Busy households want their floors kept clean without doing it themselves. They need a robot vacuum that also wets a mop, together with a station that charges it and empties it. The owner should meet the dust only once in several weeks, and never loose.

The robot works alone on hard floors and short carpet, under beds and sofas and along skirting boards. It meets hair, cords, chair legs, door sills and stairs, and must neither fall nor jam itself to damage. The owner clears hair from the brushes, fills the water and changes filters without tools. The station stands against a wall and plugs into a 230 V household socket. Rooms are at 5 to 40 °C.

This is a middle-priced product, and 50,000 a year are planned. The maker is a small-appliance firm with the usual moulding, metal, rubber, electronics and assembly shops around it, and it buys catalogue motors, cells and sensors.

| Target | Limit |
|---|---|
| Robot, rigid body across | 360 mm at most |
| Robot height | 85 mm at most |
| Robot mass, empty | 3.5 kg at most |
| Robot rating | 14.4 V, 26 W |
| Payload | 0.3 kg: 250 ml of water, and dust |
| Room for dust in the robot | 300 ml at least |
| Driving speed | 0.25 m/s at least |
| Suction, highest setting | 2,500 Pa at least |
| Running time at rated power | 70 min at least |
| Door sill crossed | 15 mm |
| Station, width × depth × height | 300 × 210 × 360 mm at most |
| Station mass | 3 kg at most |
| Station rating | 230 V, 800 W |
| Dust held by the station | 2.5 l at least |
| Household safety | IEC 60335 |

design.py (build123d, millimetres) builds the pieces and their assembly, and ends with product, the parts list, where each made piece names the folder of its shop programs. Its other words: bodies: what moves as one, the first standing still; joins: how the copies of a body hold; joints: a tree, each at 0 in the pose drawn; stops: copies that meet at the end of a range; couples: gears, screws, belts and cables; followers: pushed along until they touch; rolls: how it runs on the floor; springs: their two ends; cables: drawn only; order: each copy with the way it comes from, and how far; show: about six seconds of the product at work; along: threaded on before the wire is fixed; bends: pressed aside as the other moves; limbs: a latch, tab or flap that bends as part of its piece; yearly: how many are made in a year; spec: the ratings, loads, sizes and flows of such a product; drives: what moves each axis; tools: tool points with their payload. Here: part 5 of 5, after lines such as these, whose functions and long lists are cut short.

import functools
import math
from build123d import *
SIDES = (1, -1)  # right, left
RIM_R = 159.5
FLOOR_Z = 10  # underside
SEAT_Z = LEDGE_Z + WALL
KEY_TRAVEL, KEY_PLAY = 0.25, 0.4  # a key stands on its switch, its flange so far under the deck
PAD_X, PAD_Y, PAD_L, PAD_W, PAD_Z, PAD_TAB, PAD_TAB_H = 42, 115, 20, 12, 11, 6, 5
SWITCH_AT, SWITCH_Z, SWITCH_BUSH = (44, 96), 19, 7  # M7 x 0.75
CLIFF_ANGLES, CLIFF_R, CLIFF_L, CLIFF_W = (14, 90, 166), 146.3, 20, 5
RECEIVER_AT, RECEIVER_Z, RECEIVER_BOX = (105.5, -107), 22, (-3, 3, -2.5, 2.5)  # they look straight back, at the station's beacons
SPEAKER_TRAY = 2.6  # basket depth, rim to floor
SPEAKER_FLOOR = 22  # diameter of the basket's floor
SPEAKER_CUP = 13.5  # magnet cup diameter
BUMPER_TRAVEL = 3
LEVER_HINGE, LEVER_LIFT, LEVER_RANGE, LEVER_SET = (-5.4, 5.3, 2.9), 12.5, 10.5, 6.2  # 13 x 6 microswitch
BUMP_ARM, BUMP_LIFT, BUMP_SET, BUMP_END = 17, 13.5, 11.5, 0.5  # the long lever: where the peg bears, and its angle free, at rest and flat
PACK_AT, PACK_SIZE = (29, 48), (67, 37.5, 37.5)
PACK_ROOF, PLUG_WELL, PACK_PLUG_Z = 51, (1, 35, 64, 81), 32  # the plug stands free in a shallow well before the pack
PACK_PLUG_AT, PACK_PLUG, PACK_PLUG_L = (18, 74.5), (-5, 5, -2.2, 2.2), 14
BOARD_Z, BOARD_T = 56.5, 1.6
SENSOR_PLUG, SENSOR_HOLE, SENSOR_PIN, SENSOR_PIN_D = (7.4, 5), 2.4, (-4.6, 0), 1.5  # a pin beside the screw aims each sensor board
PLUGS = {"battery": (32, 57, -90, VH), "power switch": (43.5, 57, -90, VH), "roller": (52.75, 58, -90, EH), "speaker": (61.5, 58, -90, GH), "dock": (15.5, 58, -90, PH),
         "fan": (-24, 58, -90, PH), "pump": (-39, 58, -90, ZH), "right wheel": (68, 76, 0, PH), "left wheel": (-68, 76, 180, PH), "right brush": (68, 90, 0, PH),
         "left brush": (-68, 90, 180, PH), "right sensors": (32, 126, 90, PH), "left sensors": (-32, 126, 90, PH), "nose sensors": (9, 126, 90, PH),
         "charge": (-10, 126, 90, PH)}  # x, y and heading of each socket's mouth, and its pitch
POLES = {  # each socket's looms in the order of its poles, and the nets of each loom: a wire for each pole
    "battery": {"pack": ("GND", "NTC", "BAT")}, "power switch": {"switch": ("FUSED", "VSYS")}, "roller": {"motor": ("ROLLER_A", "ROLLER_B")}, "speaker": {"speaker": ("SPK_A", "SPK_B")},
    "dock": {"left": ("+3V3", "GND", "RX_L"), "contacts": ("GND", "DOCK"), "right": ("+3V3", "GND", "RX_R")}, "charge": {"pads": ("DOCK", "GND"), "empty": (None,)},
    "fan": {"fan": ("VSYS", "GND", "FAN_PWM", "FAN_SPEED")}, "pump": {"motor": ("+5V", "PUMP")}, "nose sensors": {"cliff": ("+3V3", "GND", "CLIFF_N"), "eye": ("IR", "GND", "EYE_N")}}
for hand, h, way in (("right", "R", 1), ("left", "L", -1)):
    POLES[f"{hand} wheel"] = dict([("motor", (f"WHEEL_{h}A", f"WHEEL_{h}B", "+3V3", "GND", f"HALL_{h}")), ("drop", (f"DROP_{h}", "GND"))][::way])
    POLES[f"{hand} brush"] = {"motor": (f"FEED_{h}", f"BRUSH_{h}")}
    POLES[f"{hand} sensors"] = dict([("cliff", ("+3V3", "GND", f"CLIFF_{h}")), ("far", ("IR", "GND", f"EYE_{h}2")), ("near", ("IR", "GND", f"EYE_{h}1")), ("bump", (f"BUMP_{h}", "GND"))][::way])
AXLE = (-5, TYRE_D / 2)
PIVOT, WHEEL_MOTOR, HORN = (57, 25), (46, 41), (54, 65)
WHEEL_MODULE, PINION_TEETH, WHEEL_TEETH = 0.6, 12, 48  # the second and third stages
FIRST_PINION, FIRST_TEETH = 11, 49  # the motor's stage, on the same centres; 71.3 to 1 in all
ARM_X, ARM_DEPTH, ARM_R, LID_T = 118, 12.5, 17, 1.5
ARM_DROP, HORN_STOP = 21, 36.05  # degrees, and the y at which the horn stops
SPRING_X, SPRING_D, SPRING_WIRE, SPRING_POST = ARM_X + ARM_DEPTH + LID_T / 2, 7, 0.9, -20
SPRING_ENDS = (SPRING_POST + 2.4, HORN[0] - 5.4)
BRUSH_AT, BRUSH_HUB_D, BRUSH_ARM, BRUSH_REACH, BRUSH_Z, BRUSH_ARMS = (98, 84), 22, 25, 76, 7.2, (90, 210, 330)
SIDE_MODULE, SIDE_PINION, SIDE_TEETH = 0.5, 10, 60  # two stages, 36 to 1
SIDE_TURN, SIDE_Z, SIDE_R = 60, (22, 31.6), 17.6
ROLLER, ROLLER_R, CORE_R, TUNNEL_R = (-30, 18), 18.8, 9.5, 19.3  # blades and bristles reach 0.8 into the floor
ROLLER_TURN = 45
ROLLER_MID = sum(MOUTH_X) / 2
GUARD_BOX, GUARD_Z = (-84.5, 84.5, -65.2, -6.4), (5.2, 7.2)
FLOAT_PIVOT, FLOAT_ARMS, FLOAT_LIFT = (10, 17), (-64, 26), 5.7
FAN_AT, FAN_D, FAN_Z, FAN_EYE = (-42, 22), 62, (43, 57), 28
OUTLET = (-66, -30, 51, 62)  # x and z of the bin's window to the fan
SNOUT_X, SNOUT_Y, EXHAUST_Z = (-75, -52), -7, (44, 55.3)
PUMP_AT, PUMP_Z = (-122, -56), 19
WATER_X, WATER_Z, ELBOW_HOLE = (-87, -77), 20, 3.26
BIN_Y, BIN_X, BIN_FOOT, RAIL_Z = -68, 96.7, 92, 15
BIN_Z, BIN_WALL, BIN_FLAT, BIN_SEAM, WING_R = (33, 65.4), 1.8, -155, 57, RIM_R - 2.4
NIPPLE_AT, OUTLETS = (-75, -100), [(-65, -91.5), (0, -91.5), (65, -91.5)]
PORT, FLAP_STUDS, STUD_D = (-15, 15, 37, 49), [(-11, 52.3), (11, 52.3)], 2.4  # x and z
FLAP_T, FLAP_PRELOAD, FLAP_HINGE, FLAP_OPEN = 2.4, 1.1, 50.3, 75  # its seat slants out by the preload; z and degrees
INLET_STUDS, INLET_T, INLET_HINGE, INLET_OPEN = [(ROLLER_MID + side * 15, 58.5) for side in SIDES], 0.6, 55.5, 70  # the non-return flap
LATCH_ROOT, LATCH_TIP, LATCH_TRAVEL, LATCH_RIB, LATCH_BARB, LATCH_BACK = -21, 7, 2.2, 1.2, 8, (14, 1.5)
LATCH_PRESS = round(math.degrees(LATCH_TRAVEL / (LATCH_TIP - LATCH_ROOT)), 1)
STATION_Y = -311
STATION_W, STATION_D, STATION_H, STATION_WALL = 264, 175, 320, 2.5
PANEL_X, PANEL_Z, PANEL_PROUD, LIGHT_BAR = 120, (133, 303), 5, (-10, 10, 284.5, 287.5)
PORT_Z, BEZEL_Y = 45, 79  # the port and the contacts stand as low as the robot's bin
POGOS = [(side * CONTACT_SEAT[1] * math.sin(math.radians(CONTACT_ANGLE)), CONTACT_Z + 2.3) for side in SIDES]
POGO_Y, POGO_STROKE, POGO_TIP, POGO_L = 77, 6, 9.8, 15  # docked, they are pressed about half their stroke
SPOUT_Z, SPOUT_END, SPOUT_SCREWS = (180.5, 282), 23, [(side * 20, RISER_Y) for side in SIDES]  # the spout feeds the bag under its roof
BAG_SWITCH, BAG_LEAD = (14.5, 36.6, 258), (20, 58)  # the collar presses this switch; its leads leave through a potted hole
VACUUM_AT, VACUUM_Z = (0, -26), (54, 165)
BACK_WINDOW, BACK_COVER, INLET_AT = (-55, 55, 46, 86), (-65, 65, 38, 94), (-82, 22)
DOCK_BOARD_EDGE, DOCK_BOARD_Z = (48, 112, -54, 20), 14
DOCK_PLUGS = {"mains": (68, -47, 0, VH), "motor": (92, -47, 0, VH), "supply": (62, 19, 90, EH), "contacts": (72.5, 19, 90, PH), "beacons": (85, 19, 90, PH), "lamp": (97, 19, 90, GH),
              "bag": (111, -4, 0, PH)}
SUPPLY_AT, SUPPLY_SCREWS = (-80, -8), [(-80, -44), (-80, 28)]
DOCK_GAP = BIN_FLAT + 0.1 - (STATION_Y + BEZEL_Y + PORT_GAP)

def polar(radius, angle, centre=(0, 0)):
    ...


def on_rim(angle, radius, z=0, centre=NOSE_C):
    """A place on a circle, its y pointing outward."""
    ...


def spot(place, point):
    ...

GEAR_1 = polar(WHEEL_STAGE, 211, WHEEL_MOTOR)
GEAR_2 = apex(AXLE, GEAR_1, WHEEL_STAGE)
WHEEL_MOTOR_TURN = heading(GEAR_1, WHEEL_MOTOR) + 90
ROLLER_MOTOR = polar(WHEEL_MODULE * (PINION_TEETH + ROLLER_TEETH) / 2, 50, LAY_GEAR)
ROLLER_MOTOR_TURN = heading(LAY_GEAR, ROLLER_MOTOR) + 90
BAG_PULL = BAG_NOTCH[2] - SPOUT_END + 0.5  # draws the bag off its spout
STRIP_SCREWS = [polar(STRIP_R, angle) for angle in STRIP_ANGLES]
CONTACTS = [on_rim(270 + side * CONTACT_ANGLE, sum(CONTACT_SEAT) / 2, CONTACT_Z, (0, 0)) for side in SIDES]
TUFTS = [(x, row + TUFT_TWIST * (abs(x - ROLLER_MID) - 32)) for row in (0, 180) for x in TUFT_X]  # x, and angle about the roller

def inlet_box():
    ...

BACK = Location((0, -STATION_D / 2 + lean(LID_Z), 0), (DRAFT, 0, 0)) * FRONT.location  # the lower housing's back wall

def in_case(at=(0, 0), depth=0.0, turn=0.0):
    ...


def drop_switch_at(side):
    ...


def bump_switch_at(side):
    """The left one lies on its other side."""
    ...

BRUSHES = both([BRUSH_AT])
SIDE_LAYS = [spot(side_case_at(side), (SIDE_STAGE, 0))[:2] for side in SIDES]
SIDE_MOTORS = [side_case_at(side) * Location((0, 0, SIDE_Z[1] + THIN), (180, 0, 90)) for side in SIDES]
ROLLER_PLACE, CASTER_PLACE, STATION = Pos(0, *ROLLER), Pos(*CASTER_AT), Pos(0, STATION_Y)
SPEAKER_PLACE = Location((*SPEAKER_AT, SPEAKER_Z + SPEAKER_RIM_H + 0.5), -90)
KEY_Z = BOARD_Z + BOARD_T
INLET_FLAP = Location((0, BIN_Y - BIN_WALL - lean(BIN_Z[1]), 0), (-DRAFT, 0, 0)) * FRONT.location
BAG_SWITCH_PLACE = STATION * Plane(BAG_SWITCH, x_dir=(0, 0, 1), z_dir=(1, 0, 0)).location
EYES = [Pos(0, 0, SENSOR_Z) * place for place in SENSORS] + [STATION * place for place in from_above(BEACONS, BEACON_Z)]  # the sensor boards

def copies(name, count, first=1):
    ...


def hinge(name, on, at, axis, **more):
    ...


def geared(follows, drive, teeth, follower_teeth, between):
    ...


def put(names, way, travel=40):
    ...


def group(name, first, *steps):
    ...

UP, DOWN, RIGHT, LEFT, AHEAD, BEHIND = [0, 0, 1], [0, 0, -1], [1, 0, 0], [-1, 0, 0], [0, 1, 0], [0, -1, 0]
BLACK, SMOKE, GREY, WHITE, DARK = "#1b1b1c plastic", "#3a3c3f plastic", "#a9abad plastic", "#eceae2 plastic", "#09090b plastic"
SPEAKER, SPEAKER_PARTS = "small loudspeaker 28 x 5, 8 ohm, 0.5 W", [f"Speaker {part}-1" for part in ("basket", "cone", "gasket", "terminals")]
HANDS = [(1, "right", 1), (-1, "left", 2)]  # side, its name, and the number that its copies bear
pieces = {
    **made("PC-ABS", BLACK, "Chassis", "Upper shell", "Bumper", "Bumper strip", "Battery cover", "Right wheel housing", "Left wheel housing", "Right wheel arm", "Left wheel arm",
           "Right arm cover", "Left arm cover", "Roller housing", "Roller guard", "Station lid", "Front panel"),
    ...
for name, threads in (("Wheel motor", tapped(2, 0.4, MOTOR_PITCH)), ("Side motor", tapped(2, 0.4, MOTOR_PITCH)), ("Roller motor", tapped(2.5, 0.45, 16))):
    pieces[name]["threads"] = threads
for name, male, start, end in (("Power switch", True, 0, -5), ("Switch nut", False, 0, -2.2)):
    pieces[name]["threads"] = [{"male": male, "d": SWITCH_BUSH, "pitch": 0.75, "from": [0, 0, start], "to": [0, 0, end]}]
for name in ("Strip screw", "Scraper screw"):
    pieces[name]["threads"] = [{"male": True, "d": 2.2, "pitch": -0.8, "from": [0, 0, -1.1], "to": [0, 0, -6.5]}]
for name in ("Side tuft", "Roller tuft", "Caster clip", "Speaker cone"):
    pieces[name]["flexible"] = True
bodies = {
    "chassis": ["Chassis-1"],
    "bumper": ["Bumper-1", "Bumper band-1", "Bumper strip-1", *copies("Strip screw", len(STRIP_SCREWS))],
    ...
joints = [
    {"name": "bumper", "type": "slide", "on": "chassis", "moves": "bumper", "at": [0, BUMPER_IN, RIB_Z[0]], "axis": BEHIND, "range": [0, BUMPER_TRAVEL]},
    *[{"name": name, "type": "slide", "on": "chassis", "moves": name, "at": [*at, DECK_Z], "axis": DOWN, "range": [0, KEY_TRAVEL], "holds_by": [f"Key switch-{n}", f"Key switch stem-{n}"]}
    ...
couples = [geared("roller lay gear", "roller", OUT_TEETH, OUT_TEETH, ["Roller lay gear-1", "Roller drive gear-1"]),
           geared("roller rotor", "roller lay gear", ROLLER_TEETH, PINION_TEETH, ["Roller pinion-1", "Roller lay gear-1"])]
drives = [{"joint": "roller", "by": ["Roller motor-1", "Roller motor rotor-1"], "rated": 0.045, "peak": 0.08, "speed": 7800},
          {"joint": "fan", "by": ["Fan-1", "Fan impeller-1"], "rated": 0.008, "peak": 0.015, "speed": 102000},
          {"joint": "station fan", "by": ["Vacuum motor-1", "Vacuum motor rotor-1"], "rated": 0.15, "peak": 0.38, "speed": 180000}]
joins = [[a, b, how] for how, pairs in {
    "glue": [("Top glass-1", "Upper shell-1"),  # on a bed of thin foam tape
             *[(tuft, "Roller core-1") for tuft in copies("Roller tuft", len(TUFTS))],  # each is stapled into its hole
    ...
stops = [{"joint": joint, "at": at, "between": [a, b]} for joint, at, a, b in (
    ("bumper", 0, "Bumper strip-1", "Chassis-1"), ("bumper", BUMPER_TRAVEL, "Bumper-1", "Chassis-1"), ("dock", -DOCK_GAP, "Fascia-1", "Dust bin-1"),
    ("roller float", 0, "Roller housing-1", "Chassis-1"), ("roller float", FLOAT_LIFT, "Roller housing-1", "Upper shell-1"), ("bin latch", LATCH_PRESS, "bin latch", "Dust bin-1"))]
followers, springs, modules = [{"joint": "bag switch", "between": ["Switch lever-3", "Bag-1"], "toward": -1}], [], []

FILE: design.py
for side, hand, n in HANDS:
    arm, cover, housing = (f"{hand.title()} {name}-1" for name in ("wheel arm", "arm cover", "wheel housing"))
    gear_1, gear_2 = f"First gear-{n}", f"Wheel gear-{n}"
    bushes, pins, arm_screws, tufts = copies("Axle bush", 2, 2 * n - 1), copies("Gear pin", 2, 2 * n - 1), copies("Arm screw", 3, 3 * n - 2), copies("Side tuft", 3, 3 * n - 2)
    motor_screws, side_screws = copies("Wheel motor screw", 2, 2 * n - 1), copies("Side motor screw", 2, 2 * n - 1)
    x, out, inward, spin = side * ARM_X, [side, 0, 0], [-side, 0, 0], [0, 0, side]
    bodies |= {
        f"{hand} arm": [arm, cover, *arm_screws, f"Wheel motor-{n}", *motor_screws, *pins, *bushes],
        f"{hand} wheel": [f"Tyre-{n}", f"Wheel hub-{n}", f"Axle-{n}", f"Axle gear-{n}"],
        f"{hand} gear 2": [gear_2], f"{hand} gear 1": [gear_1], f"{hand} rotor": [f"Wheel motor rotor-{n}", f"Wheel pinion-{n}"],
        f"{hand} brush": [f"Brush hub-{n}", f"Brush gear-{n}", *tufts],
        f"{hand} brush lay gear": [f"Side lay gear-{n}"], f"{hand} brush rotor": [f"Side motor rotor-{n}", f"Side pinion-{n}"],
        f"{hand} bump switch": [f"Bump switch lever-{n}"], f"{hand} drop switch": [f"Switch lever-{n}"],
    }
    joints += [
        hinge(f"{hand} arm", "chassis", (x, *PIVOT), RIGHT, range=[0, ARM_DROP], lifted=True),
        *[hinge(f"{hand} {name}", f"{hand} arm", (x, *at), RIGHT) for name, at in (("wheel", AXLE), ("gear 2", GEAR_2), ("gear 1", GEAR_1), ("rotor", WHEEL_MOTOR))],
        *[hinge(f"{hand} {name}", "chassis", (*at[n - 1], SIDE_Z[0]), spin) for name, at in (("brush", BRUSHES), ("brush lay gear", SIDE_LAYS), ("brush rotor", BRUSHES))],
        hinge(f"{hand} bump switch", "chassis", spot(bump_switch_at(side), LEVER_HINGE), [0, 0, -side], range=[BUMP_SET - BUMP_LIFT, BUMP_SET - BUMP_END]),
        hinge(f"{hand} drop switch", "chassis", spot(drop_switch_at(side), LEVER_HINGE), RIGHT, range=[LEVER_SET - LEVER_LIFT, LEVER_SET - LEVER_LIFT + LEVER_RANGE]),
    ]
    couples += [
        geared(f"{hand} gear 2", f"{hand} wheel", WHEEL_TEETH, PINION_TEETH, [gear_2, f"Axle gear-{n}"]),
        geared(f"{hand} gear 1", f"{hand} gear 2", WHEEL_TEETH, PINION_TEETH, [gear_1, gear_2]),
        geared(f"{hand} rotor", f"{hand} gear 1", FIRST_TEETH, FIRST_PINION, [f"Wheel pinion-{n}", gear_1]),
        geared(f"{hand} brush lay gear", f"{hand} brush", SIDE_TEETH, SIDE_PINION, [f"Side lay gear-{n}", f"Brush gear-{n}"]),
        geared(f"{hand} brush rotor", f"{hand} brush lay gear", SIDE_TEETH, SIDE_PINION, [f"Side pinion-{n}", f"Side lay gear-{n}"]),
    ]
    drives += [{"joint": f"{hand} wheel", "by": [f"Wheel motor-{n}", f"Wheel motor rotor-{n}"], "rated": 0.2, "peak": 0.5, "speed": 463},
               {"joint": f"{hand} brush", "by": [f"Side motor-{n}", f"Side motor rotor-{n}"], "rated": 0.04, "peak": 0.06, "speed": 930}]
    joins += [[a, b, "press"] for a, b in (*[(part, arm) for part in pins + bushes], (f"Wheel pinion-{n}", f"Wheel motor rotor-{n}"), (f"Axle gear-{n}", f"Axle-{n}"),
                                           (f"Wheel hub-{n}", f"Axle-{n}"), (f"Arm pin-{n}", housing), (f"Lay pin-{n}", f"Side gear case-{n}"),
                                           (f"Side pinion-{n}", f"Side motor rotor-{n}"))]
    joins += [[f"Brush hub-{n}", f"Brush gear-{n}", "snap"]]
    joins += [[tuft, f"Brush hub-{n}", "glue"] for tuft in tufts]
    joins += [[f"Tyre-{n}", f"Wheel hub-{n}", "overmould"]]
    stops += [{"joint": f"{hand} arm", "at": 0, "between": [arm, housing]}, {"joint": f"{hand} arm", "at": ARM_DROP, "between": [cover, housing]}]
    followers += [{"joint": f"{hand} bump switch", "between": [f"Bump switch lever-{n}", "Bumper strip-1"], "toward": -1},
                  {"joint": f"{hand} drop switch", "between": [f"Switch lever-{n}", arm], "toward": -1},
                  {"joint": f"{hand} contact", "between": [f"Station contact plunger-{n}", f"Rear contact-{n}"], "toward": -1}]
    springs += [{"copy": f"Suspension spring-{n}", "from": ["chassis", [side * SPRING_X, SPRING_ENDS[0], HORN[1]]], "to": [f"{hand} arm", [side * SPRING_X, SPRING_ENDS[1], HORN[1]]]}]
    modules += [
        group(f"{hand} tyred wheel", f"Wheel hub-{n}", put(f"Tyre-{n}", inward)),
        group(f"{hand} wheel module", arm, put(bushes[0], inward), put([bushes[1], *pins], out), put([f"Wheel motor-{n}", f"Wheel motor rotor-{n}"], inward, 50), put(motor_screws, out),
              put(f"Wheel pinion-{n}", out), put(gear_1, out), put(gear_2, out), put(f"Axle-{n}", out), put(f"Axle gear-{n}", out), put(cover, out), put(arm_screws, out),
              put(f"@{hand} tyred wheel", inward), put(housing, UP, 60), put(f"Arm pin-{n}", out, 70), put([f"Microswitch-{n}", f"Switch lever-{n}"], UP), put(f"Suspension spring-{n}", UP)),
        group(f"{hand} side motor", f"Side gear lid-{n}", put([f"Side motor-{n}", f"Side motor rotor-{n}"], UP), put(side_screws, DOWN), put(f"Side pinion-{n}", DOWN)),
        group(f"{hand} side drive", f"Side gear case-{n}", put(f"Lay pin-{n}", UP), put(f"Brush gear-{n}", UP), put(f"Side lay gear-{n}", UP), put(f"@{hand} side motor", UP)),
        group(f"{hand} side brush", f"Brush hub-{n}", *[put(tuft, (*polar(1, angle), 0)) for tuft, angle in zip(tufts, BRUSH_ARMS)]),
    ]

order = [
    *modules,
    group("caster", "Caster fork-1", put("Caster stem-1", UP), put("Caster roller-1", DOWN), put("Caster axle-1", RIGHT)),
    group("roller drive", "Roller gear case-1", put("Roller bush-1", LEFT), put("Lay pin-3", RIGHT), put(["Roller motor-1", "Roller motor rotor-1"], LEFT, 60),
          put(copies("Roller motor screw", 2), RIGHT), put("Roller pinion-1", RIGHT)),
    group("bellows", "Throat frame-1", put("Throat seal-1", AHEAD)),
    group("roller module", "Roller housing-1", put("Roller pin-1", LEFT), put("Roller pin-2", RIGHT), put("@roller drive", RIGHT, 60), put(copies("Case screw", 2), RIGHT),
          put("Roller drive gear-1", RIGHT), put("Roller lay gear-1", RIGHT), put("Roller gear lid-1", RIGHT), put(copies("Case lid screw", 3), RIGHT), put("@bellows", BEHIND)),
    group("roller brush", "Roller core-1", put("Roller blade-1", LEFT, 150), put("Roller drive plug-1", RIGHT), put("Roller pin-3", LEFT),
          *[put(tuft, (0, *polar(1, angle + ROLLER_TURN))) for tuft, (_, angle) in zip(copies("Roller tuft", len(TUFTS)), TUFTS)],
          put(["Idle bearing inner ring-1", "Idle bearing outer ring-1"], LEFT), put("Roller cap-1", LEFT)),
    group("guard", "Roller guard-1", put("Scraper-1", DOWN), put("Scraper strip-1", DOWN), put(copies("Scraper screw", 4), DOWN)),
    group("blower", ["Fan-1", "Fan impeller-1"], put(copies("Fan grommet", 3), UP), put("Fan seal-1", UP), put("Exhaust seal-1", BEHIND)),
    group("suction duct", "Suction duct-1", put("Suction duct lid-1", UP), put("Suction seal-1", BEHIND)),
    group("exhaust duct", "Exhaust duct-1", put("Exhaust duct lid-1", UP)),
    group("board", "Main board-1", put(["Key switch-1", "Key switch stem-1"], UP), put(["Key switch-2", "Key switch stem-2"], UP), put(["Power key-1", "Home key-1"], UP)),
    group("shell", "Upper shell-1", put(["Light guide-1", *copies("Rear contact", 2)], DOWN), put("Top glass-1", UP)),
    group("bumper", "Bumper-1", put("Bumper band-1", AHEAD, 170)),
    group("pack", "Battery-1", put("Battery pad-1", UP)),
    group("bin lid", "Bin lid-1", put("Bin gasket-1", DOWN)),
    group("container", "Water tank-1", put("Water channel-1", UP), *[{"put": [valve], "path": [[0, -8, 0], [0, 0, 30]]} for valve in copies("Tank valve", 2)], put("Dust bin-1", UP),
          put(copies("Bin screw", 2) + copies("Air valve", 2), DOWN), put("Tank plug-1", AHEAD), put("Emptying flap-1", BEHIND), {"put": ["Inlet flap-1"], "path": [[0, -6, 0], [0, 0, 40]]},
          put(["HEPA filter-1", "HEPA gasket-1"], UP), put("Foam filter-1", UP), put("@bin lid", UP)),
    group("fascia", "Fascia-1", put("Port seal-1", AHEAD), *[put([f"Station contact-{n}", f"Station contact plunger-{n}"], AHEAD) for n in (1, 2)]),
    group("station motor", ["Vacuum motor-1", "Vacuum motor rotor-1"], put("Motor cup-1", DOWN), put("Motor seal-1", UP)),
    group("exhaust", "Exhaust cover-1", put("Exhaust filter-1", AHEAD)),
    group("panel", "Front panel-1", put("Light bar-1", BEHIND, 60)),
    group("spout", "Bag spout-1", put(["Microswitch-3", "Switch lever-3"], RIGHT), put(copies("Switch screw", 2, 5), RIGHT)),
    group("station", "Lower housing-1", put(copies("Foot", 4), DOWN), put(["Station board-1", "Power supply-1", *copies("Sensor board", 2, 6)], UP, 170),
          put(copies("Sensor hood", 2, 6), UP, 170), put(copies("Station board screw", 6) + copies("Sensor screw", 2, 6), UP, 170), put(["Mains inlet-1"], BEHIND), put("@exhaust", BEHIND),
          put("@station motor", UP, 140), put("Riser-1", UP, 150), put("Riser seal-1", UP),
          put("@fascia", AHEAD, 60), put(copies("Fascia screw", 2), UP, 170), put("Upper housing-1", UP), put(copies("Housing screw", 4), UP, 150),
          put("Station lamp-1", AHEAD), put("@panel", AHEAD), put(["Motor filter-1", "Riser seal-2"], UP, 150), put("@spout", UP, 150), put(copies("Spout screw", 2), UP, 150),
          {"put": ["Bag-1"], "path": [[0, -BAG_PULL, 0], [0, 0, 150]]}, put("Lid gasket-1", UP), put("Station lid-1", UP)),
    {"put": ["Chassis-1"]},
    put(copies("Charging pad", 2) + ["Caster bush-1"], DOWN),
    put("@caster", DOWN, 50),
    {"put": ["Caster clip-1"], "path": [[-7, 0, 0], [0, 0, 40]]},
    put(copies("Cliff sensor", 3) + copies("Dock receiver", 2) + ["Power switch-1", "Battery plug-1", "Ballast-1", "Pump-1", "Right bumper spring-1", "Left bumper spring-1"], UP, 70),
    put("Switch nut-1", DOWN),
    put(SPEAKER_PARTS, UP, 70),
    put(copies("Ballast screw", 2) + copies("Pump screw", 2) + copies("Spring screw", 2), UP, 70),
    *[put([f"Bump switch-{n}", f"Bump switch lever-{n}"], UP, 60) for n in (1, 2)],
    put(copies("Switch screw", 4), UP, 60),
    *[{"put": [elbow], "path": [[0, 8, 0], [0, 0, 60]]} for elbow in copies("Hose elbow", 2)],
    *[put(f"@{hand} {module}", UP, 80) for module in ("wheel module", "side drive") for _, hand, _ in HANDS],
    put(copies("Wheel module screw", 6), DOWN),
    put(copies("Side drive screw", 4), UP, 60),
    put("@roller module", UP, 70),
    put(copies("Pivot clamp", 2), UP, 60),
    put(copies("Clamp screw", 2), UP, 60),
    put("@blower", UP, 50),
    put(copies("Fan screw", 3), UP),
    put("@exhaust duct", UP),
    put("@suction duct", UP),
    put(copies("Duct screw", 4), UP),
    put("@bumper", UP, 60),
    put(copies("Sensor board", 5), UP),
    put(copies("Sensor hood", 5), UP),
    put(copies("Sensor screw", 5), UP),
    put("@board", UP),
    put(copies("Board screw", 4), UP),
    put("@shell", UP, 60),
    put(copies("Shell screw", 8), DOWN, 70),
    put("Bumper strip-1", DOWN),
    put(copies("Strip screw", len(STRIP_SCREWS)), DOWN),
    put("@pack", DOWN, 60),
    put("Battery cover-1", DOWN),
    put(copies("Cover screw", 4), DOWN),
    {"put": ["@roller brush"], "path": [[-6.3, 0, 0], [0, 0, -50]]},
    put("@guard", DOWN),
    put(copies("Felt washer", 2), DOWN),
    *[put(f"@{hand} side brush", DOWN) for _, hand, _ in HANDS],
    put("@container", BEHIND, 110),
    put("@station", BEHIND, 60),
]

RED, BLUE, BROWN, HOSE = "#c0281e plastic", "#2f62b0 plastic", "#6b4423 plastic", "clear"


def lead(d, finish, *points, on="chassis", last=None):
    """A cable through points of one body; its last point may lie on another."""
    ways = [Vector(points[min(k + 1, len(points) - 1)]) - Vector(points[max(k - 1, 0)]) for k in range(len(points))]
    owners = [on] * (len(points) - 1) + [last or on]
    return {"d": d, "finish": finish, "through": [[body, list(point), list(way.normalized())] for body, point, way in zip(owners, points, ways)]}


def twin(points, ends, apart=(0.7, 0, 0), colours=(RED, BLACK), d=1.3, **more):
    """Two wires side by side, each to its own terminal."""
    return [lead(d, colour, *[tuple(Vector(point) + Vector(apart) * side) for point in points], end, **more) for side, colour, end in zip(SIDES, colours, ends)]


def loom(count, *points, apart=(0.95, 0, 0), d=0.9, **more):
    """Wires side by side, from plug to plug."""
    return [lead(d, colour, *[tuple(Vector(point) + Vector(apart) * (k - (count - 1) / 2)) for point in points], **more)
            for k, colour in enumerate((RED, BLACK, WHITE, BLUE, BROWN)[:count])]


def poles(name, key):
    """The places, at a socket's mouth, of one loom's poles."""
    x, y, angle, pitch = PLUGS[name]
    owners = [owner for owner, nets in POLES[name].items() for _ in nets]
    return [(*polar(pitch * (k - (len(owners) - 1) / 2), angle + 90, (x, y)), KEY_Z + 1.2 * pitch) for k, owner in enumerate(owners) if owner == key]


def plugged(name, key, points, ends=(), apart=(0.95, 0, 0), d=0.9, **more):
    """A wire from each pole of a loom of the main board, side by side through points, and each to its own terminal if ends are given."""
    starts = poles(name, key)
    wires = [(start, *[tuple(Vector(point) + Vector(apart) * (k - (len(starts) - 1) / 2)) for point in points], *ends[k:k + 1]) for k, start in enumerate(starts)]
    return [lead(d, BLACK if net == "GND" else colour, *wire, **more) for net, colour, wire in zip(POLES[name][key], (RED, BLUE, WHITE, BROWN, GREY), wires)]


def hand_of(side, *points):
    return [(side * x, y, z) for x, y, z in points]


def header(place):
    """The pins IR, GND and EYE of a sensor board."""
    return [spot(place, (SENSOR_PLUG[0], SENSOR_PLUG[1] + k * 1.27, BOARD_T)) for k in (1, 0, -1)]


def over(place):
    return spot(place, (SENSOR_PLUG[0] + 0.6, SENSOR_PLUG[1], 10))


def cliff_pins(angle):
    return [spot(on_rim(angle, CLIFF_R, SEAT_Z), (x, 0, 11)) for x in (-2, 0, 2)]


def docked(*points):
    return [spot(STATION, point) for point in points]


def dock_socket(name):
    x, y, _, pitch = DOCK_PLUGS[name]
    return (x, y, DOCK_BOARD_Z + BOARD_T + 1.2 * pitch)


# Rails of the robot: 14.4 V from the pack (protection board, 5 A fuse, power switch; 10 A plugs), 2.6 A rated, 4.2 A with the roller jammed and 5.8 A for a second if the wheels jam too; 5 V 1 A from a step-down converter;
# 3.3 V 0.5 A from a regulator; 19 V 0.6 A from the pads or the rear contacts into a charger chip, which gives the pack 0.5 A up to 16.8 V by itself, even if it is flat.
#   wheel motors: a DRV8870 bridge each, limited to 1 A, with a 0.35 A resettable fuse in the motor's lead that trips at 0.75 A; their Hall encoders and drop switches go to the controller      "right wheel", "left wheel"
#   roller motor: a DRV8870 bridge, limited to 2.2 A, with a shunt that the controller reads and a 1.1 A resettable fuse that trips at 1.95 A      "roller"
#   side motors: a low-side MOSFET and a freewheel diode each, 0.4 A at stall, with a shunt that the controller reads and a 0.2 A resettable fuse that trips at 0.4 A      "right brush", "left brush"
#   fan: 14.4 V 1.4 A to its own driver, with PWM and speed lines; pump: 5 V 0.1 A through a MOSFET; loudspeaker: an amplifier      "fan", "pump", "speaker"
#   obstacle boards and cliff sensors: 3.3 V, each on three wires of its own to an analogue input; bump switches: two wires each      "right sensors", "left sensors", "nose sensors"
#   dock receivers: 3.3 V, three wires each, to digital inputs      "dock"
#   stop: the power switch cuts the pack from all drives; the top key, a cliff, a dropped wheel or a jammed wheel or brush stops them through the controller
# Rails of the station: 230 V 3.3 A through a fuse and a relay to the vacuum motor; 19 V 0.6 A from the supply to the contacts, and through the bag's switch to the relay's coil;
# 5 V for beacons and lamp.
# Each loom ends in a plug, and cable ties hold it to the posts; the wires alone are drawn
roller_tags = [spot(in_case(ROLLER_MOTOR, 0, ROLLER_MOTOR_TURN), (side * 10.4, 0, -40.8)) for side in SIDES]
inlet_tags = [spot(STATION * BACK * Pos(*INLET_AT), (side * 7, -2, -24)) for side in SIDES]
mains = {"colours": (BROWN, BLUE), "d": 2, "on": "station"}
cables = [
    *plugged("battery", "pack", [(34, 49, 61), (50, 43, 60), (68, 43, 57), (72.5, 53, 48), (71, 71, 45), (60, 85, 46), (38, 83, 47), (22, 76, 45)],
             [(PACK_PLUG_AT[0] + x, PACK_PLUG_AT[1], PACK_PLUG_Z + 4) for x in (-3, 0, 3)], (0, 0, 1.7), 1.6),
    *loom(3, (*PACK_PLUG_AT, PACK_PLUG_Z - PACK_PLUG_L), (14, 74.5, 14.5), (7, 73, 17), (6, 70, 24), (6, PACK_AT[1] + PACK_SIZE[1] / 2, 25), apart=(0.6, 1.1, 0), d=1.2),
    *plugged("power switch", "switch", [(46, 51, 61.5), (58, 48, 60), (69, 49, 55), (69.5, 58, 42), (66, 76, 39), (54, 92, 41)],
             [(SWITCH_AT[0] + side * 2.2, SWITCH_AT[1], SWITCH_Z + 15) for side in SIDES], (0, 0, 1.7), 1.6),
    *plugged("roller", "motor", [(50, 48, 65.5), (42, 34, 63), (31, 18, 58.5), (24, -2, 52)], roller_tags, (1.4, 0, 0), 1.3, last="roller float"),
    *plugged("speaker", "speaker", [(60, 48, 65), (59, 10, 66.5), (62, -22, 66), (74, -50, 54), (90, -58, 34), (98, -60, 19.5)],
             [spot(SPEAKER_PLACE, (side * SPEAKER_CUP * 0.1, -(SPEAKER_FLOOR + SPEAKER_CUP) / 4, -SPEAKER_TRAY - 1.3)) for side in SIDES], (0.8, 0.8, 0), 1),
    *plugged("fan", "fan", [(-21, 49, 61), (-13, 44, 56), (-11, 40, 44), (-16, 31, 36), (*polar(15, 0, FAN_AT), 35)], apart=(0, 0, 1.1), d=1.1),
    *plugged("pump", "motor", [(-44, 48, 60.5), (-64, 42, 60.5), (-77, 28, 58), (-80, 12, 50), (-88, -2, 42), (-88, -38, 37), (-104, -52, 38), (-126, -55, 38)],
             [(PUMP_AT[0] - 14, PUMP_AT[1] + side * 2, PUMP_Z + 13.7) for side in SIDES], (0, 0, 1.2), 1),
    *plugged("dock", "right", [(21, 38, 62), (28, 0, 66.5), (40, -34, 64), (70, -55, 54), (102, -61, 46), (108, -86, 38), (106, -102, 35), (*RECEIVER_AT, RECEIVER_Z + 7)]),
    *plugged("dock", "left", [(7, 30, 59), (-3, -10, 55), (-28, -34, 48), (-48, -55, 42), (-82, -59, 40), (-103, -64, 39), (-106, -88, 36), (-106, -102, 35),
                              (-RECEIVER_AT[0], RECEIVER_AT[1], RECEIVER_Z + 7)]),
    *plugged("nose sensors", "eye", [(5, 133, 62), over(EYES[2])], header(EYES[2]), (-0.7, 0.7, 0)),
    *plugged("nose sensors", "cliff", [(14, 134, 59.5), (14, 142, 52), (10, 144, 43)], cliff_pins(90)[::-1], (-0.95, 0, 0)),
    lead(1.3, BLACK, poles("charge", "pads")[1], (-12, 135, 57), (-16, 131, 47), (-27, 121, 39), (-30, 116, 27), (-PAD_X + PAD_L / 2, PAD_Y, PAD_Z + 5)),
    lead(1.3, RED, poles("charge", "pads")[0], (-10, 133, 57), (-7, 128, 51), (8, 125, 48), (25, 121, 41), (30, 116, 27), (PAD_X - PAD_L / 2, PAD_Y, PAD_Z + 5)),
    # hoses: tank to pump, pump to tank, and inside the tank the pick-up and the feed of the channel
    lead(3.6, HOSE, (WATER_X[0] - 4.5, BIN_Y + 4.15, WATER_Z), (-97, -61.6, 21.5), (PUMP_AT[0] + 20, PUMP_AT[1] - 3.5, WATER_Z + 3)),
    lead(3.6, HOSE, (WATER_X[1] - 3.2, BIN_Y + 4.15, WATER_Z + 3.2), (-85.5, -60.6, 25.6), (-94, -54.5, 24.6), (PUMP_AT[0] + 20, PUMP_AT[1] + 3.5, WATER_Z + 3)),
    lead(3.6, HOSE, (WATER_X[0], BIN_Y - 9.8, WATER_Z), (WATER_X[0], -86, 19), (WATER_X[0] + 1, -96, FLOOR_Z + BIN_WALL + 2), on="container"),
    lead(3.6, HOSE, (WATER_X[1], BIN_Y - 9.8, WATER_Z), (-73, -87, 21), (-62, -91, 23), (-49, -93, 26), (-42, -103, 28), (-47, -113, 29.5), (-57, -112.5, 30.3),
         (-66, -106.5, 29.8), (-72.4, -102, 26.4), (*NIPPLE_AT, FLOOR_Z + BIN_WALL + 7), on="container"),
    # station
    *twin(docked((*DOCK_PLUGS["mains"][:2], 26), (67, -50, 36), (54, -64, 37), (0, -70, 24), (-52, -56, 22), (-70, -51, 22)), inlet_tags, (0, 0, 1.1), **mains),
    *twin(docked((SUPPLY_AT[0] - 8, SUPPLY_AT[1] - 31, 30), (-84, -51, 27)), inlet_tags, (1.1, 0, 0), **mains),
    *twin(docked((*DOCK_PLUGS["motor"][:2], 26), (88, -46, 48), (52, -38, 78)), docked(*[(*polar(35, -12 + side * 6, VACUUM_AT), 82) for side in SIDES]), (1.1, 0, 0), **mains),
    *twin(docked(dock_socket("supply"), (54, 32, 20), (0, 26, 22), (-56, 36, 27), (-70, 34, 30)), docked(*[(SUPPLY_AT[0] + 6 + side * 3, SUPPLY_AT[1] + 31, 30) for side in SIDES]), (0, 0, 0.7), on="station"),
    lead(1.3, RED, *docked(dock_socket("contacts"), (72, 36, 28), (56, 46, 62), (46, 54, 70), (POGOS[0][0], POGO_Y - POGO_L, POGOS[0][1])), on="station"),
    lead(1.3, BLACK, *docked(dock_socket("contacts"), (66, 32, 32), (0, 24, 58), (-40, 40, 68), (-45, 54, 70.5), (POGOS[1][0], POGO_Y - POGO_L, POGOS[1][1])), on="station"),
    *twin([*docked(dock_socket("beacons"), (88, 30, 24), (100, 38, 42)), over(EYES[5])], header(EYES[5])[:2], (0, 0.5, 0), d=0.9, on="station"),
    *twin([*docked(dock_socket("beacons"), (74, 34, 38), (0, 24, 52), (-70, 40, 50)), over(EYES[6])], header(EYES[6])[:2], (0, 0.5, 0), d=0.9, on="station"),
    *twin(docked(dock_socket("bag"), (118, -3, 24), (112, 14, 70), (62, 48, 132), (26, 57, 146), *[(*BAG_LEAD, z) for z in (160, 168, 175)], (20, 54, 200), (18, 46, 244)),
          [spot(BAG_SWITCH_PLACE, (x, -5, 2.9)) for x in (-5.08, 0)], (0.47, 0, 0), d=0.9, on="station"),
    *twin(docked(dock_socket("lamp"), (90, 38, 40), (44, 54, 108), (16, 66, 136), (0, 79, 138.5), (0, 86, 141), (0, 87.3, 150), (0, 87.5, 162)),
          docked(*[(side * 3, STATION_D / 2 + 0.5, LIGHT_BAR[2] - 0.5) for side in SIDES]), (0.5, 0, 0), d=0.9, on="station"),
]
for side, hand, n in HANDS:
    near, far = EYES[2 - side], EYES[2 - 2 * side]
    cables += [
        *plugged(f"{hand} wheel", "motor", hand_of(side, (78, 71, 61.5), (85, 58, 64.5), (84.5, 43, 62), (83.7, *polar(11.5, WHEEL_MOTOR_TURN, WHEEL_MOTOR))), apart=(0.7, 0.7, 0),
                 last=f"{hand} arm"),
        *plugged(f"{hand} wheel", "drop", hand_of(side, (78, 79, 60.5), (88, 68, 60.5), (108, 46, 60.5), (123.7, 29, 63), (123.7, 18, 67)),
                 [spot(drop_switch_at(side), (x, -5, 2.9)) for x in (5.08, 0)]),
        *plugged(f"{hand} brush", "motor", hand_of(side, (80, 89, 61.5), (92, 86, 61)), [spot(SIDE_MOTORS[n - 1], (s * 12.6, 0, -22.5)) for s in SIDES], (0, side * 1.4, 0), 1.3),
        *plugged(f"{hand} sensors", "near", [*hand_of(side, (30, 134, 61), (46, 136, 61.5), (64, 127, 62)), over(near)], header(near), (0, 0, 0.95)),
        *plugged(f"{hand} sensors", "far", [*hand_of(side, (36, 132, 62), (48, 132, 64), (68, 121, 65), (95, 102, 65), (112, 87, 63)), over(far)], header(far), (0, 0, 0.95)),
        *plugged(f"{hand} sensors", "cliff", hand_of(side, (42, 130, 61.5), (51, 127, 63), (66, 117, 65), (92, 98, 65), (112, 77, 64), (122, 52, 61), (127, 24, 60), (137, 21, 56), (141, 28, 44)),
                 cliff_pins(90 - side * 76), (0, 0, 0.95)),
        *plugged(f"{hand} sensors", "bump", hand_of(side, (23, 133, 59), (25, 133, 48), (33, 123, 38), (37, 117, 29)), [spot(bump_switch_at(side), (x, -5, 2.9)) for x in (0, -5.08)]),
        lead(1.3, RED if side > 0 else BLACK, poles("dock", "contacts")[side > 0], (15 + side, 36, 62), (9 + side * 8, -10, 67),
             *hand_of(side, (20, -60, 68.6), (21, -110, 68.6), (21, -140, 68.6), (27, -150.5, 68.6)), spot(CONTACTS[n - 1], (0, -1.8, 1))),
    ]


def cleaning(run, turns):
    return {"roll": run, "dock": run, "right brush": 360 * turns, "left brush": 360 * turns, "roller": 720 * turns, "fan": 1080 * turns}

product = {
    "name": "Robot vacuum and mop with emptying station",
    "yearly": 50000,
    "pieces": pieces,
    "bodies": bodies,
    "joins": joins,
    "joints": joints,
    "stops": stops,
    "couples": couples,
    "followers": followers,
    "springs": springs,
    "drives": drives,
    "bends": [["Right bumper spring-1", "Bumper-1"], ["Left bumper spring-1", "Bumper-1"], ["Throat seal-1", "Roller housing-1"], ["Throat seal-1", "Dust bin-1"],
              ["Port seal-1", "Dust bin-1"], ["Port seal-1", "Water tank-1"]],
    "limbs": [{"name": "bin latch", "of": "Bin lid-1", "box": [[LATCH_ROOT, -RIM_R - 3, BIN_Z[1] - LATCH_RIB - 0.5], [LATCH_TIP + 0.6, BIN_FLAT + 0.4, BIN_Z[1] + 4]],
               "at": [LATCH_ROOT, BIN_FLAT - 2, BIN_Z[1] + (BIN_WALL - LATCH_RIB) / 2], "axis": AHEAD, "range": [0, LATCH_PRESS]},
              {"name": "flap", "of": "Emptying flap-1", "box": [[PORT[0] - 4, PORT[2] - 4, -0.1], [PORT[1] + 4, FLAP_HINGE, FLAP_T + 1]], "at": [0, BIN_FLAT + 0.4 - FLAP_T / 2, FLAP_HINGE],
               "axis": LEFT, "range": [0, FLAP_OPEN]},
              {"name": "inlet flap", "of": "Inlet flap-1", "box": [[inlet_box()[0] - 1, inlet_box()[2] - 1, -0.1], [inlet_box()[1] + 1, INLET_HINGE, INLET_T + 1]],
               "at": spot(INLET_FLAP, (ROLLER_MID, INLET_HINGE, INLET_T / 2)), "axis": LEFT, "range": [0, INLET_OPEN]}],
    "rolls": {"along": AHEAD, "wheels": [["right wheel", "Tyre-1"], ["left wheel", "Tyre-2"], ["caster roller", "Caster roller-1"]]},
    "tools": [{"on": "Water tank-1", "at": [0, -104, 23], "payload_kg": 0.3}],  # 250 ml of water, and the dust; the slide-on mop carrier is left off
    "cables": cables,
    "order": order,
    "show": [{"move": {"power key": KEY_TRAVEL}, "seconds": 0.2}, {"move": {"power key": 0, "inlet flap": INLET_OPEN, **cleaning(260, 2)}, "seconds": 2.2},
             {"move": {"bumper": BUMPER_TRAVEL, "roller float": FLOAT_LIFT}, "seconds": 0.3}, {"move": {"bumper": 0, "roller float": 0, "caster swivel": 180}, "seconds": 0.5},
             {"move": cleaning(-DOCK_GAP, 4), "seconds": 2.2}, {"move": {"station fan": 1440, "flap": FLAP_OPEN}, "seconds": 0.8, "steady": True}],
    # Volts and watts are the robot's; the station takes 230 V and 761 W. Each flow ends at a filter, the bag or a hose
    "spec": {"grams": 3100 + 2700, "volts": 14.4, "watts": 26, "flows": [
        {"of": "air", "in": [ROLLER_MID, ROLLER[0] - 12, GUARD_Z[1]], "out": [ROLLER_MID, -110, 50], "open": {"inlet flap": INLET_OPEN}, "bore": 8},
        {"of": "air", "in": [sum(OUTLET[:2]) / 2, BIN_Y - 3, sum(OUTLET[2:]) / 2], "out": [-136, -61, sum(EXHAUST_Z) / 2], "bore": 6},
        {"of": "air", "in": [0, STATION_Y + BEZEL_Y - 4, PORT_Z], "out": [0, STATION_Y + SPOUT_END + 2, SPOUT_Z[1]], "bore": 18},
        {"of": "water", "in": [*NIPPLE_AT, FLOOR_Z + BIN_WALL + 6], "out": [*OUTLETS[2], FLOOR_Z + 0.5], "bore": 1}]},
}
